**Hand-over after the customer visit: laser welding cell**

The customer makes small sheet-metal housings and frames and welds them by hand. He wants a laser welding cell: a six-axis arm and a tilt-rotate positioner. We would build about 30 a year.

**Work**
- Part with fixture: up to 200 kg, 400 mm across its corners, 200 mm high. Centre of mass up to 100 mm above the table and 50 mm off its centre.
- Seams on the top and all sides in one clamping: tilt 90° each way and a full turn, both at 70°/s.
- Fixtures are held by M8 bolts in 10 mm T-slots to DIN 650.
- Table no higher than 800 mm for loading.
- Fit-up is poor, with gaps up to 0.5 mm. Filler wire of 0.8 to 1.6 mm comes on 200 mm spools to ISO 544.

**Arm and laser**
- 8 kg at a tool flange to ISO 9409-1-50-4-M6.
- His 1.5 kW fibre laser has a QBH plug. The fibre must never bend tighter than 200 mm radius.
- The operator must see the seam from outside the enclosure, and change the protective glass without tools.

**Site**
- Delivered in one piece by lift truck, at most 900 kg, through a door 1.2 m wide and 2.2 m high.
- Floor space 1.2 by 2.0 m with the arm parked, hoses included.
- Indoors, with fume and spatter. Laser source, chiller and control cabinet stand elsewhere; the cabinet gives 200 V three-phase.
- Every axis must hold when power fails. Robot safety to ISO 10218-1.

**Money**
- Works cost at most 60,000 euros, without laser, chiller and cabinet, but with each cell's share of the tooling.

**Design reasoning**

### What the work asks of the axes

Tilted to its worst angle, the work's centre of mass lies 100 mm above the table and 50 mm off centre. With the table face 145 mm above the tilt axis, that is √(245² + 50²) = 250 mm, so 200 × 9.81 × 0.25 = 490 N·m. Table and cradle add under 100 N·m by estimate. The arm's worst case is 8 kg at full stretch.

### Layout choices

| Choice | Taken | Alternative, and why it loses |
|---|---|---|
| Ground | one skid | Separate units must be aligned again on site |
| Tilt support | cradle held at both ends | Overhung, 200 kg acts up to 371 mm from the reducer's seat: about 730 N·m of bending on its bearings |
| Cradle | straight, table above the axis | A dropped cradle saves tilt torque, but its arms stand beside the work, in the head's way |
| J1 and J8 | hollow reducer, motor beside it | An in-line motor blocks the cables' way through J1; J8 shares its parts |
| Laser fibre | outside the arm | A 200 mm bend can't turn inside a barrel 136 mm across |

The tilt axis stands 545 mm above the floor, which puts the table at 690 mm. The work's far corner sweeps √(345² + 200²) = 399 mm from that axis; the stand's front edge is 474 mm away.

J1 stands 660 mm behind the tilt axis. The beam leaves the head 174 mm beside the flange's axis. To weld the work's far top edge with the head turned a quarter round, the wrist must stand about 730 mm in front of J2 and 370 mm above it: about 820 mm. The lower arm (550) and the forearm with its offset (√(490² + 225²) = 539) reach 1,089 mm.

### Torque, axis by axis

| Axis | Need, N·m | Rated / peak, N·m | Limited by |
|---|---|---|---|
| J1 | 320 to reach 140°/s in 0.3 s (39 kg·m², estimated) | 300 / 900 | motor |
| J2 | 107 for 8 kg at 1.36 m, about 330 with the links | 410 / 1,030 | reducer |
| J3 | 64 for 8 kg at 0.81 m, about 110 with the links | 245 / 610 | reducer |
| J4 | 8 kg, up to 0.30 m off axis | 25 / 75 | motor |
| J5 | 8 kg, up to 0.27 m | 22 / 43 | reducer |
| J6 | 8 kg, up to 0.20 m | 16 / 34 | reducer |
| J7 | about 590 | 820 / 2,450 | motor: 6.4 × 161 × 0.8 |
| J8 | 98 (200 kg, 50 mm off) | 300 / 900 | motor |

J1 to J3, J7 and J8 use cycloidal reducers, the wrist strain wave units. J1 and J8 share one drive: a 24-tooth pinion on an 84-tooth gear, then 36.75 to 1. Three servo sizes serve eight axes, which keeps purchasing cheap. All have spring-applied brakes.

At J7's peak, six M12 screws on a 98 mm radius join cradle and drive disc. Each must clamp with 2,450 / (6 × 0.098 × 0.15) = 28 kN.

### A welded frame that needn't be exact

The far end of the cradle runs in a self-aligning bearing. Its housing shifts 1.5 mm on the upright before it is tightened, and the bearing slides along its bore. Of the two uprights, only the drive's, which locates the cradle, is bored and faced after welding.

### Stops that can be replaced

J1, J2, J3 and J7 have mechanical stops 1.5° past their ranges. A pin in the turret bends a mild steel bar; the other axes squeeze polyurethane buffers. Bar and buffers are screwed on. The turret takes the J1 and J2 blows, so it is ductile iron; the base and cradle are grey iron.

### Getting fibre and leads past the joints

The arm's motor leads rise through J1's 49 mm tube. Those of J3 to J6 climb the lower arm in a 25 mm conduit, and those of J5 and J6 go on through J4's hollow shaft. No motor lead crosses J5, because the J5 and J6 motors lie in the forearm's fork and drive by belt.

Fibre, gas, water and signal lines run outside in a 32 mm conduit. It slides through two guides flared to R 200, then the lines arch over the wrist.

### The head

A scanner mirror swings the beam across the gap and cold wire fills it. A camera looks through a dichroic mirror along the beam; its signal lead runs out with the process line. Lenses of f 50 and f 160 image the fibre 3.2 times enlarged. The lower protective window sits in a drawer behind a thumb screw, and an upper window guards the lens while the drawer is out.

### Materials and processes at 30 a year

| Pieces | Material | Process, and what it asks |
|---|---|---|
| Skid, stand, positioner frame | S235 | cut plate and sawn tube, welded; seats milled |
| Box covers | DC01, 1.5 mm | cut, bent, welded |
| Base, cradle; turret | grey iron; ductile iron | sand cast; 1.5° draft, 3 mm stock |
| Lower arm, elbow, forearm, wrist | A356 | sand cast, same rules |
| Table | S235 | plasma cut, milled all over |
| Drive disc, idler housing, tool flange | C45 | turned |
| Gears | 42CrMo4 | hobbed |
| Head body, bracket, mirror block | 6061-T6 | milled, anodised |
| Belt cover, cable box, shrouds, conduit clamps | PA12 | nylon powder printing |

The cost aim settles two of these. Moulds for the plastic covers would be shared by only 30 cells a year, so they are printed. The skid and frame are flat plate and tube, which need no patterns. The arm's hollow links do get patterns, as milling them from solid would waste most of the metal.

### Assembly and service

1. Weld and paint the skid with its stand; dowel and bolt on the positioner frame.
2. Fit the tilt drive, lower in the cradle, let it centre the idler housing, then tighten that.
3. Build base and turret aside and set them on two dowels; add the arm link by link, threading the harness.
4. Build the head in clean air and fit it last.

One ground pin through reamed holes sets each axis to zero. The connector plate draws out with its battery board and harness clip, with the arm in place. Cable box and guides part in halves, so the fibre is laid in with its plug on.

### Check against the brief

| Target | Verdict |
|---|---|
| 200 kg on the table | met on static torque: 590 of 820 N·m; full-load motion to be tested |
| Part size, tilt, full turn | met: ±90°, ±360°; sweep clears the stand by 75 mm |
| Seams on all sides | wrist reach met with the table level; tilted work and head access round each fixture to be tested |
| 70°/s | to be tested at full load |
| T-slots | met: six, 10 mm |
| Table height | met: 690 mm |
| 0.5 mm gaps | to be tested |
| Wire and spool | sizes met: 2 mm guide bore, ISO 544 hub; feeding to be tested |
| 8 kg, ISO flange | flange met; 8 kg met on static torque at J2 and J3, not shown at the wrist: J5 takes 8 × 9.81 × 0.27 = 21.2 of 22 N·m before the wrist's own weight, so the levers above must be worked out again with it; full speed to be tested |
| QBH laser, 1.5 kW | plug met, its socket rated 1,500 W; optics and cooling to be tested |
| Fibre R 200 | **missed over the arm's full travel**: estimated down to R 100 near its ends |
| Seam view | **missed by the cell alone**: its only screen is on the head; one outside must be joined to the camera's lead |
| Glass without tools | the drawer opens by thumb screw; pushing the glass and its tight seal out by hand to be tested |
| 900 kg | budget 785 kg; to be weighed. One piece on its skid, with 110 mm under the plate for the truck's forks; balance on them to be worked out |
| Door and floor | met: 0.98 m wide, under 1.95 m high, about 1.8 m long with the hose loop |
| Fume and spatter | to be tested |
| 200 V supply | met for the motors; the cabinet must also hold their amplifiers and the 24, ±15, 12 and 5 V supplies |
| Hold without power | brakes on all eight; torque to be tested |
| ISO 10218-1 | stops provided; to be tested. The safety functions of controller and cabinet, and their performance level, are still to be worked out |
| 60,000 euros | not costed; shared drives, welded frame and printed covers serve it, but parts, labour and the tooling's share must be added up before release |

The fibre's bend is the first weak spot, and stays open. Controller zones must keep the arm out of the tight bends, and hold J1 within ±90° with the line on. Before release it must be worked out whether the travel they leave reaches every seam; if not, the line needs another route. The zones must also keep the head off the forearm and the arm off the positioner. The second weak spot is supply: servos and reducers have short bodies made to order, and stock ones are a tenth to a third longer. Either a maker commits to the short ones at this volume, or the housings and covers must be redrawn for stock lengths.

design.py (build123d, millimetres) builds the pieces and their assembly, and ends with product, the parts list, where each made piece names the folder of its shop programs. Its other words: bodies: what moves as one, the first standing still; joins: how the copies of a body hold; joints: a tree, each at 0 in the pose drawn; stops: copies that meet at the end of a range; couples: gears, screws, belts and cables; cables: drawn only; order: each copy with the way it comes from, and how far; show: about six seconds of the product at work; carries: the load of its use; yearly: how many are made in a year; spec: the ratings, loads, sizes and flows of such a product; drives: what moves each axis; tools: tool points with their payload; tolerances: datums, sizes and fits that matter, by piece. Part 1 of 6:

FILE: design.py
"""Laser welding cell: a six-axis arm and a tilt-rotate positioner on one skid."""

import math
from bisect import bisect
from collections import namedtuple
from functools import cache
from itertools import accumulate

from build123d import *


# ---------------------------------------------------------------- axes and pose
SKID_TOP = 130
STAND_TOP = 430
TILT_Z = 545  # J7 above the floor
TABLE_X, TABLE_FACE = -25, 145  # J8 along the tilt axis; the table's face above it
ARM_Y = 660  # J1 behind the tilt axis
J2_OUT, J2_UP = 150, 410
LOWER_ARM = 550
J4_OFFSET = 225
FOREARM = 490
WRIST = 100
LEAN, DROOP = 13, 12  # the lower arm leans back, the forearm points down
ELBOW_ANGLE, WRIST_ANGLE = 90 + LEAN + DROOP, 90 - DROOP  # from stretched
RANGE = {1: (-170, 170), 2: (LEAN - 85, LEAN + 155), 3: (-ELBOW_ANGLE, 170 - ELBOW_ANGLE), 4: (-210, 210), 5: (-130 - WRIST_ANGLE, 130 - WRIST_ANGLE), 6: (-180, 180), 7: (-90, 90), 8: (-360, 360)}

# End stops, ISO 10218-1. They take an axis at full speed and load, with its motor's rotor. What gives way is screwed on, and is changed after a crash
#   J1, 134 J: a hardened pin in the turret bends a mild steel bar on the base, by 12 at 11.5 kN. The drive's peak, 6.9 kN, leaves the bar straight.
#   J2, 170 J: the arm's flank squeezes a polyurethane buffer by 18, at 18.5 kN; that is 75 MPa in the arm.
#   J3, 49 J: a dog on the arm squeezes a buffer on the elbow by 9, at 11 kN; that is 60 MPa at the dog's root.
#   J7, 40 J: a steel dog squeezes a buffer on the upright. The drive's peak, 21 kN, is 190 MPa in the dog's pocket and 70 in the weld of the buffer's block.
OVERRUN = 1.5  # degrees past the range
STOP_AT = {j: (RANGE[j][0] - OVERRUN, RANGE[j][1] + OVERRUN) for j in (1, 2, 3, 7)}
Buffer = namedtuple("Buffer", "d high stud stud_l")
LARGE_BUFFER, SMALL_BUFFER, BUFFER_PLATE = Buffer(40, 50, 10, 16), Buffer(35, 30, 8, 14), 3
STOP_PIN, STOP_PIN_R, STOP_PIN_OUT, STOP_PIN_GRIP = (20, 70), 131, 32, 0.03  # its seat is bored so much under its size
STOP_BAR_W, STOP_BAR_T, STOP_BAR_Y, STOP_BAR_Z = 28, 15, (124, 138, 190, 275), 119  # y: its tip, where it widens, its root, its end
STOP_BAR_SCREWS, STOP_PAD, STOP_NOTCH = [(0, 207), (0, 258)], (70, 10), 48  # the pad's width, and the depth of the bar's slot in it; the bar's way through the base's rim
J2_STRIKE = (208, 48)  # along the arm, and its half width under the buffer's edge
POST_D, POST_L, POST_STUD, POST_KEY = 40, 97, (12, 28), 10  # it carries the rear J2 buffer, and is tightened with a bar through its cross hole
J3_DOG, J3_DOG_R, J3_DOG_X, J3_BUFFER_X, J3_LUG_T = (28, 34), 98, -10, -25, 20  # the dog's width and length, its place and its top
J7_DOG, J7_DOG_R, J7_DOG_SINK, J7_DOG_SCREWS = (64, 38, 36), 117, 5, [(-17, 111), (17, 111)]
J7_DOG_PLAY = 0.2  # in its pocket
J7_BLOCK = (40, 38)  # side and height
# Mastering: with an axis at zero, a ground pin slides through a reamed hole of one link into one of the next. Both lie parallel to the axis
ZERO_PIN, WRIST_ZERO_PIN, EAR_R = 8, 4, 10  # J4 to J6 take the thin pin; metal round a hole in an ear
J1_ZERO, J7_ZERO, J8_ZERO = (125, 8), (0, 110), (150, 0)
J2_ZERO, J4_ZERO_R, J4_EAR_R, J6_ZERO = (48, 88), 72, 79, (0, -47)  # J3's hole is in its dog, and J5's on the circle of the side covers' screws
J2_EAR_X, J3_EAR_X = (12, 10), (20, 3)  # the ears' faces, right and left of the parting

# ---------------------------------------------------------------- standard parts
PITCH = {2.5: 0.45, 3: 0.5, 4: 0.7, 5: 0.8, 6: 1, 8: 1.25, 10: 1.5, 12: 1.75, 16: 2}
CLEAR = {3: 3.4, 4: 4.5, 5: 5.5, 6: 6.6, 8: 9, 10: 11, 12: 13.5, 16: 17.5}
HEAD = {3: 5.5, 4: 7, 5: 8.5, 6: 10, 8: 13, 10: 16, 12: 18, 16: 24}  # ISO 4762
SINK = {3: 6.5, 4: 7.5, 5: 10, 6: 11, 8: 15, 10: 18, 12: 20}  # counterbores
KEY = {3: 2.5, 4: 3, 5: 4, 6: 5, 8: 6, 10: 8, 12: 10, 16: 14}  # hexagon sockets
BUTTON = {4: (7.6, 2.2), 5: (9.5, 2.75)}  # ISO 7380 heads
WASHER = {8: (8.4, 16, 1.6), 10: (10.5, 20, 2), 16: (17, 30, 3)}  # ISO 7089
KEYWAY = 2.8  # DIN 6885, depth in the hub for a 6 mm key
FIT = 0.04  # play of a pilot in its bore; it comes off the spigot
PRESS = 0.08  # interference of a pressed tube
RING_FIT, JOURNAL_FIT = 0.02, 0.01  # and of a bearing's rings: N7 in a housing, k5 on a journal; half as much under 20 mm
FLOAT = 0.02  # play of a ring that must slide along its axis
FLAT = 0.5  # depth of the flat for a set screw on an 8 mm shaft
STOCK = 3  # machining stock on castings
SKIM = 1  # and on a rolled plate's face
DRAFT = 1.5
EDGE = 0.4  # cut edges that a hand meets are broken so much
# A diamond pin clocks a piece that a pilot or a round dowel locates. Its two lands stand across the line of centres, so the holes' distance may be 0.1 out
Diamond = namedtuple("Diamond", "d shank head land")
CRADLE_DIAMOND, BRACKET_DIAMOND, SCANNER_DIAMOND = Diamond(8, 15, 5, 1.5), Diamond(6, 7, 9, 1.2), Diamond(4, 6.5, 5.5, 0.8)
DIAMONDS = {"Cradle diamond pin": CRADLE_DIAMOND, "Bracket diamond pin": BRACKET_DIAMOND, "Scanner diamond pin": SCANNER_DIAMOND}
DIAMOND_GRIP = 0.025  # the shank is ground so much over its reamed hole, as in ISO 286 H7/s6

# rubber-lined pipe clip, DIN 3016-1, for M6
CLIP_W, CLIP_T, CLIP_BEND, CLIP_HOLE, CLIP_LEG = 15, 1, 1.5, 6.4, 7.5  # the legs end so far beyond the screw
CLIP_LINER, CLIP_WIDE, CLIP_LEGS = 1.8, 17.4, 2 * CLIP_T + 0.2  # the rubber's thickness and width; both legs
Clip = namedtuple("Clip", "d screw run arc")  # the screw, from the line's axis; the rubber's length on the lower leg, and its angle round the loop
LEAD_CLIP, HARNESS_CLIP, LINE_CLIP = Clip(12, 15, 6.3, 288), Clip(25, 23.7, 9.5, 302), Clip(32, 27, 11, 306)

# The process line is a flexible conduit with a bore of 27, which its eleven lines fill to 54%. The fibre in it wants R 200, and so do the flared guides in which it slides
LINE_D, LINE_PLAY, LINE_R = LINE_CLIP.d, 1, 200
GUIDE_HALF, GUIDE_BOLTS = (72, 60, 24), [(-27, 0), (27, 0)]  # across, along and thickness of a half
GUIDE_SLEEVE = (6.4, 8, 2 * GUIDE_HALF[2])  # a steel sleeve takes each screw's force off the plastic

# ---------------------------------------------------------------- bought drives
# Flanges and pilots are the standard ones. Bodies and shafts are the short kind that is made to order for robot makers; stock servos and reducers are a tenth to a third longer
Servo = namedtuple("Servo", "side flange pilot pilot_h pcd screw shaft shaft_l key stator brake encoder plug")
SERVO_130 = Servo(130, 12, 110, 5, 145, 8, 22, 55, 6, 88, 34, 26, 24)
SERVO_100 = Servo(100, 10, 95, 3, 115, 8, 19, 35, 6, 82, 32, 26, 22)
SERVO_40 = Servo(40, 5, 30, 2.5, 46, 3, 8, 25, 0, 50, 24, 16, 9)

# A reducer's origin is its flange's seat; z points to the output face.
Reducer = namedtuple("Reducer", "od flange body depth pcd n screw out_z out_d out_pcd out_n out_screw bore")
RV_HOLLOW = Reducer(240, 20, 196, 25, 220, 12, 8, 45, 176, 152, 12, 8, 85)  # J1 and J8
RV_100 = Reducer(189, 20, 160, 16, 175, 12, 8, 45, 140, 112, 12, 10, 35)  # J7
RV_42 = Reducer(159, 18, 133, 20, 146, 12, 6, 37, 118, 90, 9, 10, 35)  # J2
RV_25 = Reducer(133, 16, 112, 18, 123, 12, 5, 37, 94, 70, 9, 8, 32)  # J3
WAVE_25 = Reducer(115, 9, 90, 27.5, 102, 12, 4, 21, 76, 57, 12, 4, 35.9)  # J4, hollow
WAVE_17 = Reducer(80, 7, 62, 18, 72, 8, 3, 17, 52, 41, 8, 4, 13)  # J5 and J6
WAVE_25_END, WAVE_25_HUB, WAVE_25_PCD, WAVE_25_BORE = 33.5, 42, 35.5, 29  # its input end
O_RING, O_RING_Z = 2.5, 8  # cord, and its place on a cycloidal reducer's pilot

# spur stage of the two hollow axes, measured from the reducer's seat
MODULE, GEAR_TEETH, PINION_TEETH, BACKLASH = 1.5, 84, 24, 0.1
GEAR_CENTRES = MODULE * (GEAR_TEETH + PINION_TEETH) / 2
GEAR_Z, GEAR_W, GEAR_BORE, GEAR_PCD = 30, 15, 64, 76
GEAR_ROOM_D, GEAR_ROOM_Z, GEAR_MOTOR_Z, PINION_ROOM_D = 140, 47, 65, 46
PINION_L, PINION_HUB, PINION_SCREW_Z = 31, 31, 7
TUBE_OD, TUBE_SEAT, TUBE_ID = 56, 54, 49
TUBE_SEAL_W, END_CAP_W = 8, 7  # they close the carriers' bores, and so the grease rooms

# HTD 3M belt drives of the wrist
BELT_PITCH, BELT_W, BELT_BACK, BELT_LAND, BELT_TOOTH = 3, 9, 0.8, 0.38, 1.15
PULLEY_TEETH, ROLL_PULLEY_TEETH = 40, 60
PULLEY_HUB_L, PULLEY_FLANGE, PULLEY_FACE = 7.5, 1.2, 10.3
PULLEY_HUB, ROLL_PULLEY_HUB, HUB_SLIT, HUB_SCREW = 28, 44, 0.8, (5, 17.5, 3.3)  # the roll pulley's hub is a slit clamp; where its screw's head sits
BELT_PLANE = PULLEY_HUB_L + PULLEY_FLANGE + PULLEY_FACE / 2
J4_BELT, J5_BELT, J6_BELT = 120, 200, 150  # teeth
J4_CENTRES = 104.56
J5_CENTRES, J6_CENTRES = ((teeth - PULLEY_TEETH) * BELT_PITCH / 2 for teeth in (J5_BELT, J6_BELT))
PLATE_L, PLATE_W, PLATE_T, PLATE_SLOTS, PLATE_TRAVEL = 80, 52, 4, (30, 10), 6  # the motor plate slides to tension its belt; its screws stand between the strands
MOTOR_WINDOW = (48, 62)
MITRE_TEETH, MITRE_FACE, MITRE_HUB, MITRE_BACK, MITRE_SCREW_Z = 25, 5, 20, 30, 24  # module 1; from the cone's apex

# ---------------------------------------------------------------- skid and stand
SKID_T = 20
SKID_FRONT, SKID_STEP, SKID_REAR = -350, 70, 990
SKID_NARROW, SKID_WIDE = 340, 430  # half widths
PAD_SIDE, PAD_T, FOOT_IN = 175, 15, 36
FOOT_D, FOOT_STEM = 76, 172
FEET = [(s * (half - FOOT_IN), y) for half, y in ((SKID_NARROW, SKID_FRONT + FOOT_IN), (SKID_NARROW, 400), (SKID_WIDE, 890)) for s in (1, -1)]
DUCT_HOLES = [(s * 400, y) for s in (1, -1) for y in (110, 165)]
STAND_FRONT, STAND_T = 460, 25
STAND_TUBE, STAND_WALL, LEG_IN = 60, 4, 40
LEG_X, LEG_Y = SKID_WIDE - LEG_IN, (STAND_FRONT + LEG_IN, SKID_REAR - LEG_IN)
JOIST_X, VENT_D, STAND_SEAT_W = 190, 5, 310  # the seat is faced after welding
EYES = [(s * 376, 958) for s in (1, -1)]  # they lash the cell for transport; it is lifted by forks under the skid
LINE_CLIP_AT = (-200, 955)  # it holds the process line on the skid
SKID_DRAIN = (24, -24)

# ---------------------------------------------------------------- positioner
FRAME_X, FRAME_Y = 320, 165  # half sizes without the feet, which reach further out along y
UPRIGHT_T, DRIVE_UPRIGHT_T, WEB_T = 20, 25, 12  # the drive's upright is faced on both sides after welding
UPRIGHT_R = FRAME_Y - WEB_T
POST_W, U_BOTTOM, U_RADIUS, WEB_LOW = 42, 250, 180, 145
SHOE_W, SHOE_L, SHOE_T, SHOE_Y = 100, 200, 35 - SKIM, 188
SHOE_TOP = SKID_TOP + SHOE_T
SHOE_BOLT_Y, SHOE_PIN_Y, SHOE_SLOT_Y = 255, 120, 140  # of the skid's two dowels, one enters a foot's hole and the other a foot's slot
SHOE_SLOT = (14, 8.05, 17)  # length, width, depth: the dowels' distance may be 3 out
FRAME_PINS = [(FRAME_X - SHOE_W / 2, SHOE_PIN_Y), (SHOE_W / 2 - FRAME_X, SHOE_SLOT_Y)]
GUSSET_L, GUSSET_H = 78, 60
CABLE_HOLE_D, CABLE_HOLE_Y, CABLE_HOLE_Z = 70, -25, 266
RIB_WINDOW, RIB_WINDOW_R, RIB_WINDOW_Z = (90, 45), 6, 209.5
TRIM_T, TRIM_LIP = 1.5, 2.5  # edge trim round that window and the drive upright's cable hole
LEAD_CLIP_X, LEAD_SPACER = -30, 60  # the clip that anchors the table leads' loop stands beside the rib
ADAPTER_SIDE, ADAPTER_T, ADAPTER_BOLT, ADAPTER_SPIGOT = 170, 18, 74, 5  # its spigot enters the reducer's bore
DISC_D, DISC_X, DISC_T, DISC_SPIGOT = 250, 232, 23, 60
CRADLE_SCREW_R, CRADLE_SCREW_ANGLES = 98, (-74, -52, -30, 30, 52, 74)  # from straight down
CRADLE_PIN = (CRADLE_SCREW_R, 0)  # it only clocks the cradle; the six screws grip with twice the drive's peak
CRADLE_LOW, CRADLE_TOP, CRADLE_R, CRADLE_BULGE = 13, 78, 135, 70  # from the tilt axis
CRADLE_FLANGE_R, CRADLE_FLANGE_T, CRADLE_BOSS_R, CRADLE_END = 114, 24, 68, -256
IDLER_D, IDLER_T, IDLER_PILOT, IDLER_PCD = 196, 36, 100, 140
IDLER_BEARING, IDLER_TRACK, IDLER_SEAT_X, IDLER_DEPTH = (40, 80, 23), 72, -290, 40
IDLER_SHIFT, IDLER_FLOAT = 1.5, 2  # the housing is set to the cradle's axis, and the bearing finds its place along it; they take up the welded frame's error
FRAME_EARTH = (-60, -120)  # from the tilt axis
CAP_D, CAP_T, CAP_PCD = 116, 8, 90
TABLE_D, TABLE_T, TABLE_HOLE, TABLE_SINK = 500, 28, 120, 9
TABLE_CAP_D, TABLE_CAP_T, TABLE_CAP_PLAY = 131, 4, 0.3  # the floor of the table's hole: it keeps beam and spatter off the seal and the motor's leads
TABLE_PINS = (200, 3)  # circle and count of the dowel holes for fixtures
SLOT_W, SLOT_NECK, SLOT_HEAD_W, SLOT_DEPTH, SLOT_START = 10, 10, 17, 17, 104  # DIN 650, 10 mm
TABLE_BOLTS = [(230, 30), (160, 90), (228, 150), (230, 210), (208, 270), (232, 330)]  # radius, angle
SHEET_T, SHEET_R, COVER_LIP = 1.5, 1.5, 22
# A box cover stands on z = 0: its length along x, its width, its height, and the corner that is cut off.
Cover = namedtuple("Cover", "length width height cut_x cut_z screws")
TILT_COVER = Cover(270, 180, 230, 70, 80, (40, 135, 230))
TABLE_COVER = Cover(200, 170, 223, 50, 45, (60, 150))
TILT_COVER_TOP, TABLE_COVER_X = 95, -88
SOCKET_THREAD, GLAND_THREAD, GLAND_LEADS = 20, 25, (4, 7)  # M23 encoder sockets on M20 x 1.5; glands M25 x 1.5, with the place and size of their two holes
POWER_FLANGE, POWER_CUT, POWER_SCREWS, SOCKET_DEPTH = (113, 43, 4.5), (86, 35), (51.5, 16), 20  # heavy-duty connector, size 16B, EN 175301-801
SHELF_L, SHELF_W, SHELF_H, SHELF_T, SHELF_Z = 142, 174, 38, 3, 372  # the sockets' shelf stays on the frame when the tilt cover comes off
SHELF_SCREWS, SHELF_LAP = [(y, 27) for y in (-70, 70)], 6  # the cover's lip reaches under it
SHELF_POWER, SHELF_SOCKET, SHELF_GLAND, TABLE_GLAND = (75, -48), (105, 48), (40, 0), (-30, 175)

# ---------------------------------------------------------------- arm base and turret, from the mounting face
BASE_R, BASE_H, BASE_WALL, BASE_FOOT, BASE_BOLT = 150, 149, 10, 20, 122
BASE_RIM_R, BASE_RIM_Z = 144, 116  # inside the rim, which is bored down to there
BASE_DECK, BASE_CABLE_WAY = (90, 110), 70
BASE_PINS, BASE_DRAINS = [(-134, 96), (96, -134)], [(-115, 0), J1_ZERO]
BASE_SLOT = SHOE_SLOT  # of the stand's two dowels, the first enters a hole in the base's foot and the second a slot along their line of centres
BASE_FITTINGS = [(-24, 74), (-17, 50)]  # angle and height of the earth stud and the vent plug
BOX_W, BOX_Y, BOX_H = 196, 290, 114
BOX_WINDOW, BOX_PLATE, BOX_PLATE_T, BOX_Z = (154, 66), (184, 96), 3, 57
BOX_SCREWS = [(x, y) for x in (-84, 0, 84) for y in (-41, 41)]
BOX_POWER, BOX_SOCKET, BOARD_X = (-22, 0), (58, 0), 28  # power, encoders, battery board
TUNNEL_H, HARNESS_Y = 100, 143  # the harness is clipped there to a bar on the connector plate: plate, board and clip draw out together, and the loop under the deck pays out
HARNESS_BAR, HARNESS_BAR_AT, HARNESS_BAR_SCREWS = (30, 8, 157), (-33, -27), [(-9, 0), (9, 0)]
POWER_HOOD = 60
BOARD_PLUGS = {"socket": (BOARD_X - BOX_SOCKET[0], -2), "J1": (-9, -17), "J2": (9, -17), "elbow": (26, -4)}
BOARD, BOARD_T, BOARD_HOLES, BOARD_GAP = (84, 60), 1.6, [(x, y) for x in (-37, 37) for y in (-25, 25)], 40
CELL_Y, CELL_PEGS, CELL_PEG_D = 19, (23.24, 6), 2.65  # of the AA holder, Keystone 2460
BOARD_POSTS = [(BOARD_X + x, y) for x, y in BOARD_HOLES]
TURRET_Z = 152
DECK_Z = TURRET_Z + GEAR_MOTOR_Z
# rows: height, from and to (forward), from and to (across), fullness
TURRET_ROWS = [(149, -150, 150, -150, 150, 2), (200, -150, 150, -148, 150, 2), (245, -135, 162, -102, 146, 2.1), (290, -95, 186, -43, 122, 2.3), (335, -45, 210, -27, 78, 2.8), (385, 10, 228, -15, 40, 3.6), (420, 45, 226, -12, 34, 4)]
TURRET_SLOPE = ((25, DECK_Z + STOCK), (-78, 372))  # the bowl's rim: y, z
TURRET_WALL, BOWL_TOP = 10, 304
TURRET_DRAINS = [J1_ZERO, (-86, 93)]
J2_RING_R, J2_MOTOR_X, REDUCER_X = 88, 38, -13
CONDUIT_D, CONDUIT_HOLE = 25, (-36, 252)
CONDUIT_BUSH, CONDUIT_BUSH_X = 32, (-112, -62)  # the rubber sleeve that grips it in the turret's wall
LINE_GUIDE_AT, LINE_GUIDE_ANGLE = (-190, 170), 16  # the process line's guide turns with the turret, a third of a turn from the spool holder
GUIDE_PLATE_T, GUIDE_PLATE_Y, GUIDE_PLATE_SCREW = 8, (34, 78), (-108, 46)

# ---------------------------------------------------------------- lower arm, from J2 along its length
ARM_MID, ARM_WALL = -75, 6
ARM_ROWS = [(-88, -88, 88, -104, -46, 5), (10, -88, 88, -104, -46, 5), (70, -76, 76, -103, -46, 5), (140, -55, 55, -100, -48, 4.5), (220, -46, 46, -98, -50, 4),
            (400, -43, 43, -98, -50, 4), (480, -56, 56, -101, -47, 4.5), (542, -72, 72, -104, -46, 5), (622, -72, 72, -104, -46, 5)]
ARM_HOLLOW, ARM_TOOLING = (105, 430), [(0, 93), (0, 482)]
STRIKE_WALL, STRIKE_L = 13, 60  # the flanks are thicker where they meet the J2 buffers
CORE_HOLES, CORE_HOLE_D, CORE_FACE = (207, 371), 38, -51.5
CORE_BOSS_D, CORE_BOSS_T = 62, 13  # a collar inside each core hole gives back the metal that it takes
ARM_POCKET_X, ARM_POCKET_EDGE = -68, 2  # the chamfer runs out to 0.5 where the hub curves away
STOP_BOSS, STOP_BOSS_AT = (44, 66), (40, 473)  # the block behind the arm's neck
CLAMP_S, CLAMP_X, CLAMP_L, CLAMP_W, CLAMP_H = 280, -98, 84, 68, 16  # each of its two halves
CLAMP_CONDUIT, CLAMP_SCREWS, CLAMP_BITE = -18, [(-10, -28), (-10, 28)], 0.4
CLAMP_GUIDE = 68  # the process line slides through its rear end

# ---------------------------------------------------------------- elbow, from J3
J3_RING_R, J3_MOTOR_X = 76, 50
NECK_ROWS = [(-25, -50, 62, -9, 46, 4), (25, -25, 84, -11, 48, 4), (65, 18, 102, -17, 52, 3.6), (100, 53, 116, -30, 55, 3.2), (165, 58, 130, -54, 58, 3), (215, 62, 128, -58, 58, 3)]
NECK_WALL, NECK_HOLLOW, ELBOW_TOOLING = 8, 88, [(-72, 64), (-112, 152)]
TOOLING_SEAT_D, TOOLING_SEAT_X = 12, (49, -44)  # a flat is cast into each side of the neck, for the drill and the clamping screw of the upper hole
BARREL_R, BARREL_FRONT, BARREL_WALL, J4_SEAT_Y = 68, -144, 9, -129
BACK_Y, BACK_T, BACK_LOW = 40, 12, 74  # the plate that carries the J4 motor
J4_MOTOR_ANGLE = 12
ROLL_BEARING, DRIVE_TUBE, LINER = (25, 37, 7), (28, 22), (20, 1.5)
LINER_SEAT, LINER_GRIP = 19.5, (12.4, 12)  # and the grommet that grips the wrist's leads in it, so that J4 twists them along the liner and not at their plugs
BELT_COVER_L, COVER_WALL = 92, 3
BELT_COVER_SCREWS = [(-53, 90), (-59.5, 175), (59.5, 175), (-38, 271), (38, 271)]
WRIST_PLUG, WRIST_PLUG_D, WRIST_PLUG_L = (-45, 225), 20, (12, 38)  # the wrist's leads part here, so that the J4 belt comes off; M20 x 1.5
CABLE_BOX_Y, CABLE_BOX_Z, CABLE_BOX_L = (-76, 26), (150, 262), 85
CABLE_PAD_Y, CABLE_PAD_LOW = (-76, 16), 188
CABLE_BOX_SCREWS = [(y, z) for y in (-65, 5) for z in (199, 251)]
CABLE_LID_SCREWS = [(y, z) for y in (-68, 18) for z in (158, 232)]
FEEDER, FEEDER_AT, FEEDER_PLATE_T = (64, 106, 36), (-72, -37, 285), 3  # the wire feeder lies on a shelf behind the forearm, with its lid up and nothing over it
FEEDER_SCREWS, FEEDER_SHELF_X, FEEDER_PLUG_X = [(-18, -33), (-18, 33)], -104, -22
COVER_PLUG = (10, 56, 78)  # its size, its angle from the top of the belt cover, its place along it

# ---------------------------------------------------------------- forearm and wrist, from J5
BEAM_R, BEAM_END, BEAM_RIM = 50, 328, 9
BEAM_X, FORK_X = (-70, 79), 43  # outer faces; half the gap. All four are milled
NOSE_RELIEF, NOSE_RELIEF_Y = 3, 59  # round the nose boss, which the cutter can't reach, the right beam is cast back so far
TIE_STUD = (72, 158, 49.5)  # on top of the right beam
POCKET_X, POCKET_END = (-49, 57), 300  # floors of the belt pockets
DRUM_Y, SLOT_END = (285, 343), 326  # the drum runs 1 clear of the J4 reducer's case
NOSE_BOSS_X, NOSE_BOSS_R, J5_FLANGE_X = 30, 44, 36
WRIST_LAND_D = 94  # the wrist is cut back so far round that boss
SIDE_COVER_T, SIDE_COVER_DISH, SIDE_COVER_EDGE, NOTCH_DEPTH = 8, 5, 2, 4.5
COVER_SCREW_R = BEAM_R - BEAM_RIM / 2
SIDE_COVER_SCREWS = [(y, s * COVER_SCREW_R) for y in (60, 125, 190, 255, 316) for s in (1, -1)] + [(-COVER_SCREW_R * math.cos(math.radians(35)), s * COVER_SCREW_R * math.sin(math.radians(35))) for s in (1, -1)]
SHROUD_Y, SHROUD_H, SHROUD_SCREWS = (112, 304), 92, [(y, z) for y in (119, 297) for z in (-32, 32)]
WRIST_R, WRIST_X, WRIST_NECK_R, WRIST_STEP, J6_SEAT = 35, (-41, 28), 27, 47, 69
WRIST_BEARING, SHAFT_BEARING, WRIST_WAY = (40, 52, 7), (8, 19, 6), 32
CARTRIDGE_D, CARTRIDGE_BODY, CARTRIDGE_PCD, CARTRIDGE_L, CARTRIDGE_WAY = 74, 54, 64, 18, 16.5
FLANGE_D, FLANGE_PCD, FLANGE_RECESS = 63, 50, 31.5  # ISO 9409-1-50-4-M6

# ---------------------------------------------------------------- spool holder, from the arm's mounting face
SPOOL_X, SPOOL_T = 158, 8
SPOOL_ARM, SPOOL_ARM_Y, SPOOL_ARM_X, SPOOL_ARM_SCREWS = (40, 20), 37, (66, 248), (84, 118)
SPOOL_OUTLINE = [(6, 150), (172, 152), (212, 272), (194, 426), (170, 426), (6, 266)]
SPINDLE_AT, SPINDLE_PCD = (150, 280), 46  # clears arm and pins with a 200 mm spool
HUB_D, HUB_L, HUB_FLANGE, HUB_FACE, HUB_THREAD = 50, 104, 116, 16, 48
SPOOL_W, HUB_PIN_R, HUB_PIN_D = 55, 44.5, 9  # ISO 544 S200: its width, and its hole for the drive pin
AXLE_D, AXLE_L, AXLE_FLANGE = 20, 96, (64, 7)
KNOB_D, KNOB_L, KNOB_SLEEVE = 80, 49, (58, 21)
GUARD_PINS, PIN_D, PIN_L, LINER_AT = [(182, 412), (157, 169)], 14, 125, 62

# ---------------------------------------------------------------- laser head, from the tool flange's face
BEAM_Y, FIBRE_Y = -174, -128  # the nozzle's axis and the fibre's
HEAD_W, HEAD_Y = 44, (-198, -106)
BODY_Z, BODY_STEP_Z, BODY_STEP_Y = (-92, 32), -40, -150
BLOCK_H = 42
MIRROR_ROOM, MIRROR_ROOM_DEPTH, MIRROR_BORE, DICHROIC_SIZE = (-16, 13), 35, 20, (26, 28)  # below and above the beam
BRACKET_T, BRACKET_R = 12, 34
SIDE_PLATE_T, SIDE_PLATE_Y, SIDE_PLATE_Z = 10, (-146, -76), (-32, 90)
SIDE_PLATE_CUT = (-100, 32, 74)  # y, and z from and to: clears the forearm as J6 turns
SIDE_PLATE_SCREWS = [(y, z) for y in (-136, -116) for z in (-22, 12)]
LEDGE_Y, TONGUE_Y = -62, -97  # the body's ledge reaches under the bracket's tongue
HEAD_SCREWS, HEAD_PINS = [(x, y) for x in (-14, 14) for y in (-89, -70)], [(0, -89), (0, -70)]
BLOCK_SCREWS = [(x, y) for x in (-17, 17) for y in (-193, -111)]
OPTIC_D, OPTIC_BORE, BEAM_BORE, LENS_T, WINDOW_T, SPACER_L = 25.4, 25.5, 22, 3, 2, 6
OPTICS_Z = -67  # the shoulder that carries the upper window and the lens
DRAWER_W, DRAWER_L, DRAWER_Z, DRAWER_R, DRAWER_PLAY = 36, 40, (-81, -71), 4.2, 0.1  # the slot of the protective window's drawer
DRAWER_LEAD_IN, ROOF_BORE = 1, 18  # the chamfer at the slot's mouth and round the beam's way through its roof
WINDOW_SEAL, WINDOW_SEAL_SET = (21, 25.6, 3), 2.8  # sprung face seal, tight in the drawer over its window: bore, outside, free height; fitted height
DRAWER_FRONT, DRAWER_FRONT_T = (40, 26), 6
OPTIC_RING, OPTIC_GAP = (21, 2), 1.6  # an O-ring, squeezed by a fifth, holds and seals each lens
NOZZLE_L, NOZZLE_PCD, TIP_L = 98, 36, 18
CAMERA, CAMERA_TUBE_L = (46, 46, 42), 24
LENS_INDEX, LENS_APERTURE, COLLIMATING_F, FOCUSING_F = 1.45, 19, 50, 160  # plano-convex; both crowns face the parallel beam
COLLIMATOR_L, COLLIMATOR_COLLAR, COLLIMATOR_SPIGOT, FOCUS_THREAD = 30, (40, 3), 7, 35  # M35 x 1.5 holds the tube in the mirror block, and M35 x 1 carries the focus rings
COLLIMATING_Z = 12  # the lens's flat, 46 under the fibre's end: the focus is then 10 beyond the nozzle's tip
CELL_D, CELL_Z, CELL_THREAD, RETAINER_T = 30, (4, 21), 26, 2.5  # the lens's cell; M26 x 0.5 for its retaining ring
FOCUS_PIN, FOCUS_PIN_Z, FOCUS_RING, FOCUS_TRAVEL = (3, 8), 15, (41, 5), 2  # two rings pinch the cell's pins, and shift it 2 each way, which moves the focus 20; lens and fibre don't turn
SOCKET_RING_T, SOCKET_GAP, SOCKET_THREAD_L = 4, 2, 14  # the fibre socket is locked once, with its water fittings across the head
FIBRE_SOCKET_L, JACKET, JACKET_Z = 56, (28, 20, 14), 32  # the fibre plug's water jacket
SCANNER, SCANNER_SCREWS = (64, 86, 58), [(-185, 66), (-118, 40)]
SCANNER_PINS = [(-186, 56), (-117, 48)]
MONITOR, MONITOR_AT, MONITOR_SCREWS = (84, 34, 66), (-20, -14), [(-14, 14), (14, 14), (14, -42), (-14, -42)]
LOCK_Z, WATER_AT, GAS_Z = -65, (-154, 5), -16
DRIVER_X, DRIVER_Y, DRIVER_H, DRIVER_SCREWS = (34, 74), (-114, -8), 64, [(54, -54), (54, -22)]
DRIVER_SIGNAL, DRIVER_SUPPLY, DRIVER_OUTPUT = (56, -98, -2), (42, -100, -2), (54, -56, -84)
SCANNER_PLUG, SCANNER_INPUT, MONITOR_PLUG_X = (-40, -160, 88), (-36, -128, 10), -48
GUIDE_X, GUIDE_Z, GUIDE_CLAMP_T, GUIDE_SCREWS = 52, -85, 14, (-193, -155)
WIRE_TUBE_D, WIRE_TUBE_BORE = 3, 2
WIRE_TUBE = (60, 45, 100, 23)  # straight, bend angle, bend radius, straight; it runs from the liner's end, and aims at the focus, 10 beyond the nozzle's tip
WIRE_LINER_D, LINER_THREAD, LINER_FITTING, LINER_STOP = 8, 10, (20, 8), 4  # a compression fitting, M10 x 1, grips each end of the wire's liner: its height and its stud; where the liner ends in it


# ================================================================ helpers
ADD, CUT = Mode.ADD, Mode.SUBTRACT
UP, DOWN = Rot(0, 0, 0), Rot(180, 0, 0)  # these turn a piece's z axis that way
RIGHT, LEFT = Rot(90, 90, 0), Rot(90, -90, 0)
FRONT, REAR = Rot(90, 0, 0), Rot(90, 180, 0)  # on all four sides the piece's y axis points up
UPWARD = Plane((0, 0, 0), x_dir=(0, 0, 1), z_dir=(1, 0, 0))  # lofts that rise along z and are parted across x


def polar(r, angle):
    return (r * math.cos(math.radians(angle)), r * math.sin(math.radians(angle)))


def circle_of(pcd, n, start=0.0):
    return [polar(pcd / 2, start + 360 * k / n) for k in range(n)]


def corners(x, y):
    return [(x, y), (-x, y), (-x, -y), (x, -y)]


def from_left(spots):
    """Places (y, z), as seen on a face that looks to the left."""
    return [(-y, z) for y, z in spots]


def rod(d, z0, z1, at=UP, spots=((0, 0),), mode=ADD):
    """Cylinders from z0 to z1 along the z axis of at."""
    with Locations(*[at * Pos(x, y, (z0 + z1) / 2) for x, y in spots]):
        Cylinder(d / 2, abs(z1 - z0), mode=mode)


def holes(at, spots, d, depth, above=0.0):
    """Holes into the face at; above clears what stands over that face."""
    rod(d, -depth, above, at, spots, CUT)


def bore(at, d, depth, above=0.0):
    holes(at, [(0, 0)], d, depth, above)


def lead_in(at, d, size=0.8):
    """The chamfer at the mouth of a bore in the face at."""
    with Locations(at * Pos(0, 0, -size / 2)):
        Cone(d / 2, d / 2 + size, size, mode=CUT)


def drilled(at, d, depth, above=0.0):
    """A blind hole that ends in the drill's point."""
    turned([(0, above), (d, above), (d, -depth), (0, -depth - 0.3 * d)], at, CUT)


def seat(at, d, depth, above=0.0):
    """A pilot bore or bearing seat with its lead-in."""
    bore(at, d, depth, above)
    lead_in(at, d, min(0.8, depth / 4))


def slab(x, y, z, mode=ADD):
    with Locations((sum(x) / 2, sum(y) / 2, sum(z) / 2)):
        Box(abs(x[1] - x[0]), abs(y[1] - y[0]), abs(z[1] - z[0]), mode=mode)


def outline(points, at=UP):
    """A sketch through (x, y) or (x, y, corner radius)."""
    with BuildSketch() as sketch:
        Polygon(*[p[:2] for p in points], align=None)
        for x, y, r in (p for p in points if len(p) > 2):
            fillet(sketch.vertices().sort_by_distance((x, y, 0))[0], r)
    face = sketch.sketch.face()
    return at * (face if face.normal_at().Z > 0 else -face)


def pad(w, h, r, at=UP):
    return outline([(x, y, r) for x, y in corners(w / 2, h / 2)], at)


def turned(points, at=UP, mode=ADD):
    """Revolves the half section (diameter, z) or (diameter, z, corner radius) about the z axis of at."""
    section = outline([(p[0] / 2, *p[1:]) for p in points], at * FRONT)
    revolve(section, Axis(at.position, Plane(at).z_dir), mode=mode)


def break_edges(plate):
    """Chamfers a plate's outline on both faces."""
    faces = plate.faces().sort_by(Axis.Z)
    chamfer(faces[0].outer_wire().edges() + faces[-1].outer_wire().edges(), EDGE)


def drafted(sketch, up, down, mode=ADD):
    """A cast body that tapers both ways from its parting, the sketch's plane."""
    add(extrude(sketch, up, taper=DRAFT, mode=Mode.PRIVATE) + extrude(-sketch, down, taper=DRAFT, mode=Mode.PRIVATE), mode=mode)


def blend(casting, r):
    """Fillets the sharp inside corners that a casting has so far."""
    solid, normals = casting.part.solid(), {}
    for face in solid.faces():
        for edge in face.edges():
            normals.setdefault(edge, []).append(face.normal_at(edge @ 0.5))
    inside = [edge for edge, n in normals.items() if len(n) == 2 and n[0].get_angle(n[1]) > 12 and solid.is_inside(edge @ 0.5 + (n[0] - n[1]).normalized() * 0.3)]
    add(solid.fillet(r, inside), mode=Mode.REPLACE)


def cast_ring(r, z0, z1, at):
    """A joint's barrel, widest at its parting z = 0, with stock on both faces."""
    lean = 2 * math.tan(math.radians(DRAFT))
    turned([(0, z0 - STOCK), (2 * r + lean * (z0 - STOCK), z0 - STOCK), (2 * r, 0), (2 * r - lean * (z1 + STOCK), z1 + STOCK), (0, z1 + STOCK)], at)


def section(x, y0, y1, z0, z1, n, mid, slope):
    """A superellipse of fullness n across X at x, widest at mid; both halves lean in by slope, the draft."""
    y, half, edges = (y0 + y1) / 2, (y1 - y0) / 2, []
    for high in (z1 - mid, z0 - mid):
        lean = min(slope * abs(high), 0.6 * half)
        turns = [k * math.pi / 400 for k in range(401)]
        rise = [abs(math.sin(t)) ** (2 / n) if 0 < k < 400 else 0 for k, t in enumerate(turns)]
        fine = [Vector(x, y + (half - lean * r) * math.copysign(abs(math.cos(t)) ** (2 / n), math.cos(t)), mid + high * r) for t, r in zip(turns, rise)]
        run = [0, *accumulate((b - a).length for a, b in zip(fine, fine[1:]))]
        spots = [(bisect(run, s := run[-1] * k / 12) - 1, s) for k in range(1, 12)]
        points = [fine[0], *(fine[i] + (fine[i + 1] - fine[i]) * ((s - run[i]) / (run[i + 1] - run[i])) for i, s in spots), fine[-1]]
        ways = [Vector(0, -lean, way * high).normalized() * (run[-1] / 12) for way in (1, -1)]
        edges.append(Edge.make_spline(points, ways, parameters=list(range(13)), scale=False))
    return Wire(edges)


def barrel_end(row, depth):
    """Rows that close a link's end round its joint's axis."""
    x, y0, y1, z0, z1, n = row
    y, z, out = (y0 + y1) / 2, (z0 + z1) / 2, []
    for f in (0.12, 0.2, 0.3, 0.4, 0.5, 0.6, 0.7, 0.8, 0.87, 0.93, 0.97, 0.99, 1):
        fz = 1 - (1 - f) ** 4 * 1.3
        out.append((x + depth * (1 - math.sqrt(1 - f * f)), y + (y0 - y) * f, y + (y1 - y) * f, z + (z0 - z) * fz, z + (z1 - z) * fz, n))
    return out


def even(rows):
    """Rows at even steps, on curves that pass through the given ones and never overshoot them."""
    steps = [math.hypot(b[0] - a[0], max(abs(v - u) for u, v in zip(a[1:5], b[1:5]))) for a, b in zip(rows, rows[1:])]
    rates = [[(v - u) / h for u, v in zip(a, b)] for a, b, h in zip(rows, rows[1:], steps)]
    slopes = [rates[0], *([2 * p * q / (p + q) if p * q > 0 else 0 for p, q in zip(a, b)] for a, b in zip(rates, rates[1:])), rates[-1]]
    out, count = [], min(max(round(sum(steps) / 18), 12), 40)
    for i in range(count):
        s, k = i * sum(steps) / (count - 1), 0
        while k < len(steps) - 1 and s > steps[k]:
            s, k = s - steps[k], k + 1
        t, h = s / steps[k], steps[k]
        out.append([(1 + 2 * t) * (1 - t) ** 2 * a + t * (1 - t) ** 2 * h * p + t * t * (3 - 2 * t) * b + t * t * (t - 1) * h * q for a, b, p, q in zip(rows[k], rows[k + 1], slopes[k], slopes[k + 1])])
    return out


def lofted(rows, wall=0.0, barrels=False, mid=0.0, at=UPWARD):
    """A smooth solid through rows (x, y0, y1, z0, z1, n). With wall: the room inside it. barrels: both ends are round."""
    if wall:
        slope = lambda k, i: (rows[min(k + 1, len(rows) - 1)][i] - rows[max(k - 1, 0)][i]) / (rows[min(k + 1, len(rows) - 1)][0] - rows[max(k - 1, 0)][0])
        rows = [(r[0], *(r[i] + wall * math.hypot(1, slope(k, i)) * (1 if i % 2 else -1) for i in range(1, 5)), r[5]) for k, r in enumerate(rows)]
    if barrels:
        rows = barrel_end(rows[0], rows[0][2]) + rows[1:-1] + barrel_end(rows[-1], -rows[-1][2])[::-1]
    return Solid.make_loft([at * section(*r, mid, math.tan(math.radians(DRAFT))) for r in even(rows)])


def gear_outline(teeth):
    """Involute teeth of 20 degrees, the first on +x."""
    pitch_r = MODULE * teeth / 2
    base_r, root_r, tip_r = pitch_r * math.cos(math.radians(20)), pitch_r - 1.25 * MODULE, pitch_r + MODULE
    involute = lambda r: math.tan(a := math.acos(min(base_r / r, 1))) - a
    half = lambda r: math.degrees((math.pi * MODULE / 2 - BACKLASH) / (2 * pitch_r) + involute(pitch_r) - involute(r))
    low, edges = max(base_r, root_r), []
    radii = (low, (low + tip_r) / 2, tip_r)
    for k in range(teeth):
        a, b = 360 * k / teeth, 360 * (k + 1) / teeth
        edges += [Edge.make_three_point_arc(*[polar(r, a + s * half(r)) for r in radii]) for s in (-1, 1)]
        edges.append(Edge.make_line(polar(tip_r, a - half(tip_r)), polar(tip_r, a + half(tip_r))))
        edges.append(Edge.make_line(polar(root_r, a + half(low)), polar(root_r, b - half(low))))
        if low > root_r:
            edges += [Edge.make_line(polar(root_r, a + s * half(low)), polar(low, a + s * half(low))) for s in (-1, 1)]
    return Face(Wire(edges))


def flange_spots(unit):
    return circle_of(unit.pcd, unit.n, 180 / unit.n)


def output_spots(unit):
    return circle_of(unit.out_pcd, unit.out_n, 90 + 180 / unit.out_n)


def servo_spots(servo):
    return circle_of(servo.pcd, 4, 45)


def reducer_seat(at, unit, tapped=2.4):
    """A housing's pilot bore and tapped holes for a reducer; tapped is their depth in diameters."""
    seat(at, unit.body, unit.depth + 1)
    holes(at, flange_spots(unit), unit.screw, tapped * unit.screw + 1)


def output_seat(at, unit, recess, through):
    """A link's recess and screw holes for a reducer's output; at is the recess's floor."""
    seat(at * Pos(0, 0, recess), unit.out_d, recess, STOCK + 2)
    holes(at, output_spots(unit), CLEAR[unit.out_screw], through + 1)


def servo_seat(at, servo, depth):
    """The pilot bore and tapped holes for a servo's flange."""
    seat(at, servo.pilot, depth)
    holes(at, servo_spots(servo), servo.screw, 21)


def gear_room(at):
    """All that a hollow axis needs in its housing; at is the reducer's seat."""
    reducer_seat(at, RV_HOLLOW)
    bore(at, GEAR_ROOM_D, GEAR_ROOM_Z)
    bore(at, TUBE_SEAT, GEAR_MOTOR_Z + STOCK + 1)
    motor = at * Pos(GEAR_CENTRES, 0, -GEAR_MOTOR_Z) * DOWN
    servo_seat(motor, SERVO_100, SERVO_100.pilot_h + 1)
    bore(motor, PINION_ROOM_D, GEAR_MOTOR_Z - RV_HOLLOW.depth - 3)


def motor_window_outline(at):
    return pad(*MOTOR_WINDOW, 6.5, at)


def motor_window(at, depth):
    """The window and the tapped holes under a wrist motor's plate."""
    extrude(motor_window_outline(at), -depth, mode=CUT)
    holes(at, corners(*PLATE_SLOTS), 4, depth)


# seats of the drives, each in the coordinates of the link that houses it
J1_SEAT = Pos(0, 0, TURRET_Z) * Rot(0, 0, 90) * DOWN
J2_SEAT = Pos(REDUCER_X, -J2_OUT, J2_UP) * LEFT
J3_SEAT = Pos(REDUCER_X, 0, 0) * LEFT
J4_SEAT = Pos(0, J4_SEAT_Y, J4_OFFSET) * FRONT
J5_SEAT = Pos(J5_FLANGE_X + WAVE_17.flange, 0, 0) * LEFT
J6_SEAT_AT = Pos(0, 0, -J6_SEAT) * DOWN
J7_SEAT_X = FRAME_X - DRIVE_UPRIGHT_T + SKIM
J7_SEAT = Pos(J7_SEAT_X, 0, TILT_Z) * LEFT
J8_SEAT = Pos(TABLE_X, 0, CRADLE_TOP)
ARM_FACE_X = REDUCER_X - RV_42.out_z  # where the lower arm lies on both carriers
J4_PLATE = Pos(0, BACK_Y, J4_OFFSET) * REAR * Rot(0, 0, -90 - J4_MOTOR_ANGLE) * Pos(J4_CENTRES, 0, 0)
J5_PLATE = Pos(POCKET_X[1], J5_CENTRES, 0) * RIGHT
J6_PLATE = Pos(POCKET_X[0], J6_CENTRES, 0) * LEFT * Rot(0, 0, 180)
ARM_HUBS = {2: J3_SEAT, 3: Pos(0, 0, LOWER_ARM) * J3_SEAT}  # the same seats in the lower arm's coordinates


# ================================================================ end stops and mastering holes
def arm_at(angle):
    """The lower arm on the turret, with J2 at that angle."""
    return Pos(0, -J2_OUT, J2_UP) * Rot(angle - LEAN, 0, 0)

def ear(y, z, root, up, down):
    """A cast ear round a mastering hole; it runs in as far as root, and tapers both ways from x = 0."""
    tip = math.hypot(y, z) + EAR_R
    with BuildPart() as lug:
        drafted(outline([(-2 * EAR_R, root), (2 * EAR_R, root), (EAR_R, tip, 7), (-EAR_R, tip, 7)], Rot(math.degrees(math.atan2(-y, z)), 0, 0) * RIGHT), up, down)
    return lug.part


# the buffers' seats, on the turret, the elbow and the frame; z points to what strikes them. Those on castings lean with the draft
J1_STOP = Pos(0, -STOP_PIN_R, TURRET_Z - STOP_PIN_OUT) * DOWN  # the pin's free end
J2_LUG_FACE = 2 - J2_STRIKE[1] - LARGE_BUFFER.high  # at the parting
J2_FRONT_SEAT = arm_at(STOP_AT[2][1]) * Pos(0, J2_LUG_FACE, J2_STRIKE[0]) * Rot(0, 0, DRAFT) * Pos(ARM_MID, 0, 0) * REAR
POST_AT = Pos(ARM_MID, sum(GUIDE_PLATE_Y) / 2, DECK_Z + GUIDE_PLATE_T)
J3_LUGS = [(side, Rot(-LEAN - DROOP - angle, 0, 0)) for side, angle in zip((1, -1), STOP_AT[3])]  # and the lower arm as it meets each
J3_LUG_FACE = J3_DOG[0] / 2 + SMALL_BUFFER.high - 0.7
J3_SEATS = [at * Pos(0, side * J3_LUG_FACE, -J3_DOG_R) * Rot(0, 0, -side * DRAFT) * Pos(J3_BUFFER_X, 0, 0) * (FRONT if side > 0 else REAR) for side, at in J3_LUGS]
J7_BLOCKS = [Pos(FRAME_X - DRIVE_UPRIGHT_T, 0, TILT_Z) * Rot(angle, 0, 0) * Pos(0, side * (J7_DOG[0] / 2 + SMALL_BUFFER.high), J7_DOG_R + 1) * Rot(0, -90, 90 + 90 * side) for side, angle in zip((1, -1), STOP_AT[7])]
BLOCK_SEAT = Pos(0, 0, J7_BLOCK[0] / 2) * REAR


@cache
def make_stop_bar():
    """In the base's x and y, with its underside at z = 0. It tapers, so that it bends along its length."""
    tip, (y0, y1, root, end) = STOP_PIN_R * math.sin(math.radians(180 - STOP_AT[1][1])) - STOP_PIN[0] / 2, STOP_BAR_Y
    half = [(tip, y0, 2), (tip, y1), (STOP_BAR_W / 2, root), (STOP_BAR_W / 2, end, 2)]
    with BuildPart() as bar:
        extrude(outline(half + [(-p[0], *p[1:]) for p in half[::-1]]), STOP_BAR_T)
        holes(Pos(0, 0, STOP_BAR_T), STOP_BAR_SCREWS, CLEAR[10], STOP_BAR_T)
    return bar.part


POST_CROSS_HOLE = Pos(0, POST_D / 2, POST_L - 35) * REAR


@cache
def make_stop_post():
    d, length = POST_STUD
    with BuildPart() as post:
        turned([(0, -length), (d - 2.4, -length), (d, 1.2 - length), (d, 0), (POST_D - 1, 0), (POST_D, 0.5), (POST_D, POST_L - 0.5), (POST_D - 1, POST_L), (0, POST_L)])
        bore(Pos(0, 0, POST_L), LARGE_BUFFER.stud, LARGE_BUFFER.stud_l + 6)
        bore(POST_CROSS_HOLE, POST_KEY, POST_D)
    return post.part


def tilt_dog_outline(at=UP):
    return pad(J7_DOG[0], J7_DOG[1], 1.5, at * Pos(0, J7_DOG_R))


@cache
def make_tilt_dog():
    """Its pocket's floor is z = 0. The mastering pin passes through it."""
    high = J7_DOG[2] + J7_DOG_SINK
    with BuildPart() as dog:
        extrude(tilt_dog_outline(), high)
        chamfer(dog.faces().sort_by(Axis.Z)[0].edges(), EDGE)
        holes(Pos(0, 0, high), J7_DOG_SCREWS, CLEAR[12], high)
        holes(Pos(0, 0, high), J7_DOG_SCREWS, SINK[12], 13)
        holes(Pos(0, 0, high), [J7_ZERO], CLEAR[ZERO_PIN], high)
    return dog.part


@cache
def make_buffer_block():
    """It stands on z = 0; the buffer sits on its +y side."""
    side, high = J7_BLOCK
    with BuildPart() as block:
        slab((-side / 2, side / 2), (-side, 0), (0, high))
        bore(BLOCK_SEAT, SMALL_BUFFER.stud, SMALL_BUFFER.stud_l + 6)
    return block.part


def on_rim(at, angle, r, z):
    """A place on a cylinder about the z axis of at; its own z axis points outward."""
    return at * Rot(0, 0, angle) * Pos(r, 0, z) * RIGHT


# ================================================================ skid and stand
CLIP_TAPS = [(LINE_CLIP_AT[0] + LINE_CLIP.screw, LINE_CLIP_AT[1]), (LEAD_CLIP_X, CABLE_HOLE_Y + LEAD_CLIP.screw)]


def skid_outline():
    half = [(SKID_NARROW, SKID_FRONT, 5), (SKID_NARROW, SKID_STEP, 10), (SKID_WIDE, SKID_STEP, 5), (SKID_WIDE, SKID_REAR, 5)]
    return outline(half + [(-x, y, r) for x, y, r in half[::-1]])


@cache
def make_skid_plate():
    with BuildPart() as plate:
        extrude(skid_outline(), -SKID_T)
        break_edges(plate)
        holes(UP, FEET, 16, SKID_T)
        holes(UP, corners(FRAME_X - SHOE_W / 2, SHOE_BOLT_Y), 16, SKID_T)
        holes(UP, DUCT_HOLES + [SKID_DRAIN], 12, SKID_T)
        holes(UP, CLIP_TAPS, 6, SKID_T)
        holes(UP, FRAME_PINS, 8, SKID_T)
    return plate.part


@cache
def make_foot_pad():
    with BuildPart() as plate:
        extrude(pad(PAD_SIDE, PAD_SIDE, 5, Pos(FOOT_IN - PAD_SIDE / 2, FOOT_IN - PAD_SIDE / 2)), -PAD_T)
        bore(UP, 20, PAD_T)
    return plate.part


def tube_vent(length):
    return Pos(0, -STAND_TUBE / 2, length / 2) * FRONT


def stand_tube(length):
    with BuildPart() as tube:
        extrude(pad(STAND_TUBE, STAND_TUBE, 2 * STAND_WALL), length)
        extrude(pad(STAND_TUBE - 2 * STAND_WALL, STAND_TUBE - 2 * STAND_WALL, STAND_WALL), length, mode=CUT)
        bore(tube_vent(length), VENT_D, STAND_WALL)  # weld vent
    return tube.part


LEG_L = STAND_TOP - STAND_T - SKID_TOP
LONG_RAIL_L, SHORT_RAIL_L = 2 * LEG_X - STAND_TUBE, LEG_Y[1] - LEG_Y[0] - STAND_TUBE


@cache
def make_stand_leg():
    return stand_tube(LEG_L)


@cache
def make_long_rail():
    return stand_tube(LONG_RAIL_L)


@cache
def make_short_rail():
    return stand_tube(SHORT_RAIL_L)


def stand_seat():
    """The band on which the arm stands."""
    return pad(STAND_SEAT_W, SKID_REAR - STAND_FRONT + 10, 1, Pos(0, (SKID_REAR + STAND_FRONT) / 2 - ARM_Y, -SKIM))


def stand_outline():
    return pad(2 * SKID_WIDE, SKID_REAR - STAND_FRONT, 5, Pos(0, (SKID_REAR + STAND_FRONT) / 2 - ARM_Y))


@cache
def make_stand_top():
    with BuildPart() as plate:
        extrude(stand_outline(), -STAND_T)
        break_edges(plate)
        extrude(stand_seat(), SKIM, mode=CUT)
        holes(UP, corners(BASE_BOLT, BASE_BOLT) + [(x, y - ARM_Y) for x, y in EYES], 16, STAND_T)
        holes(UP, BASE_PINS, 8, STAND_T)
    return plate.part


# ================================================================ positioner frame
def upright_blank():
    """Seen along the tilt axis, which is the origin."""
    low = SHOE_TOP - TILT_Z
    with BuildSketch() as sketch:
        with BuildLine():
            Polyline((UPRIGHT_R, 0), (UPRIGHT_R, low), (-UPRIGHT_R, low), (-UPRIGHT_R, 0))
            CenterArc((0, 0), UPRIGHT_R, 0, 180)
        make_face()
        with Locations((CABLE_HOLE_Y, CABLE_HOLE_Z - TILT_Z)):
            Circle(CABLE_HOLE_D / 2, mode=CUT)
    return sketch.sketch


def cover_spots(cover):
    return [(x, s * (cover.width + COVER_LIP) / 2 + s * 2) for x in cover.screws for s in (1, -1)]


REDUCER_LAND_D = RV_100.od + 5
SHELF_TAPS = [(y, SHELF_Z + z - TILT_Z) for y, z in SHELF_SCREWS]


def adapter_land():
    return pad(ADAPTER_SIDE + 6, ADAPTER_SIDE + 6, 11, Pos(0, 0, DRIVE_UPRIGHT_T - SKIM))


@cache
def make_drive_upright():
    outer = Pos(0, 0, DRIVE_UPRIGHT_T)
    with BuildPart() as plate:
        extrude(upright_blank(), DRIVE_UPRIGHT_T, dir=(0, 0, 1))
        break_edges(plate)
        bore(DOWN, REDUCER_LAND_D, SKIM)
        extrude(adapter_land(), SKIM, mode=CUT)
        seat(outer * Pos(0, 0, -SKIM), RV_100.body, DRIVE_UPRIGHT_T)
        lead_in(Pos(0, 0, SKIM) * DOWN, RV_100.body)
        holes(outer, flange_spots(RV_100) + corners(ADAPTER_BOLT, ADAPTER_BOLT) + [FRAME_EARTH], 8, DRIVE_UPRIGHT_T)
        holes(outer, [J7_ZERO], ZERO_PIN, DRIVE_UPRIGHT_T)
        holes(outer, SHELF_TAPS, 6, DRIVE_UPRIGHT_T)
        holes(outer, [(y, TILT_COVER_TOP - x) for x, y in cover_spots(TILT_COVER)], 5, DRIVE_UPRIGHT_T)
    return plate.part


@cache
def make_idler_upright():
    inner = Pos(0, 0, UPRIGHT_T)
    with BuildPart() as plate:
        extrude(upright_blank(), UPRIGHT_T, dir=(0, 0, 1))
        break_edges(plate)
        bore(inner, IDLER_PILOT + 2 * IDLER_SHIFT, UPRIGHT_T)
        holes(inner, circle_of(IDLER_PCD, 6), 10 + 2 * IDLER_SHIFT, UPRIGHT_T)
    return plate.part


def u_outline():
    post, shoe = FRAME_X - POST_W, FRAME_X - SHOE_W - 1
    half = [(shoe, WEB_LOW), (shoe, SHOE_TOP), (FRAME_X, SHOE_TOP), (FRAME_X, TILT_Z), (post, TILT_Z, 3), (post, U_BOTTOM, U_RADIUS)]
    return outline(half + [(-p[0], *p[1:]) for p in half[::-1]])


@cache
def make_u_plate():
    with BuildPart() as plate:
        extrude(u_outline(), WEB_T)
        break_edges(plate)
    return plate.part


@cache
def make_centre_rib():
    with BuildPart() as plate:
        slab((-UPRIGHT_R, UPRIGHT_R), (WEB_LOW, U_BOTTOM), (0, WEB_T))
        extrude(pad(*RIB_WINDOW, RIB_WINDOW_R, Pos(0, RIB_WINDOW_Z)), WEB_T, mode=CUT)
    return plate.part


def shoe_slot():
    with BuildSketch() as slot:
        SlotOverall(*SHOE_SLOT[:2])
    return Pos(0, SHOE_Y - SHOE_SLOT_Y) * slot.face()


@cache
def make_frame_foot():
    with BuildPart() as shoe:
        extrude(outline([(x, y, 12) if y < 0 else (x, y) for x, y in corners(SHOE_W / 2, SHOE_L / 2)]), SHOE_T)
        holes(Pos(0, 0, SHOE_T), [(0, SHOE_Y - SHOE_BOLT_Y)], CLEAR[16], SHOE_T)
        holes(Pos(0, 0, SHOE_T), [(0, SHOE_Y - SHOE_PIN_Y)], 8, SHOE_T)
        extrude(shoe_slot(), SHOE_SLOT[2], mode=CUT)
    return shoe.part


@cache
def make_gusset():
    with BuildPart() as plate:
        extrude(outline([(0, 0), (GUSSET_L, 0), (GUSSET_L, 4), (4, GUSSET_H), (0, GUSSET_H)]), WEB_T)
        holes(Pos(0, 0, WEB_T), [(24, 21)], 14, WEB_T)
    return plate.part


def cover_profile(cover, inset, at):
    r, low = SHEET_R + SHEET_T - inset, -1 if inset else 0
    skew = math.atan2(cover.cut_z, cover.cut_x)
    return outline([(inset, low), (cover.length - inset, low), (cover.length - inset, cover.height - cover.cut_z - inset * math.tan((math.pi / 2 - skew) / 2), r),
                    (cover.length - cover.cut_x - inset * math.tan(skew / 2), cover.height - inset, r), (inset, cover.height - inset, r)], at)


def cover_wrap(cover, first_wall=(), short=0):
    """The strip that runs round a box cover; its first wall may have holes (across, height, diameter), and its last may stop short of the mounting face."""
    with BuildPart() as wrap:
        extrude(cover_profile(cover, 0, FRONT), cover.width / 2 - SHEET_T, both=True)
        extrude(cover_profile(cover, SHEET_T, FRONT), cover.width / 2, both=True, mode=CUT)
        for y, z, d in first_wall:
            bore(Pos(SHEET_T, y, z) * RIGHT, d, SHEET_T)
        slab((cover.length / 2, cover.length), (-cover.width, cover.width), (-1, short), CUT)
    return wrap.part


def cover_side(cover, side):
    """A side wall with its lip, at +y or -y."""
    y, top = cover.width / 2, cover.height
    bend = [(y - SHEET_T, top), (y - SHEET_T, 0, SHEET_R + SHEET_T), (y + COVER_LIP, 0), (y + COVER_LIP, SHEET_T), (y, SHEET_T, SHEET_R), (y, top)]
    with BuildPart() as wall:
        extrude(outline([(side * p[0], *p[1:]) for p in bend], RIGHT), cover.length)
        extrude(cover_profile(cover, 0, FRONT), cover.width, both=True, mode=Mode.INTERSECT)
        outer = wall.edges().filter_by_position(Axis.Y, side * y - EDGE, side * y + EDGE).filter_by_position(Axis.Z, 2 * (SHEET_T + SHEET_R), top + EDGE)
        lip = wall.edges().group_by(Axis((0, 0, 0), (0, side, 0)))[-1].sort_by(Axis.Z)[-1]
        chamfer([*outer, lip], EDGE)
        holes(Pos(0, 0, SHEET_T), [p for p in cover_spots(cover) if p[1] * side > 0], 6, SHEET_T)
    return wall.part


TILT_COVER_SHORT = SHELF_L - SHELF_LAP
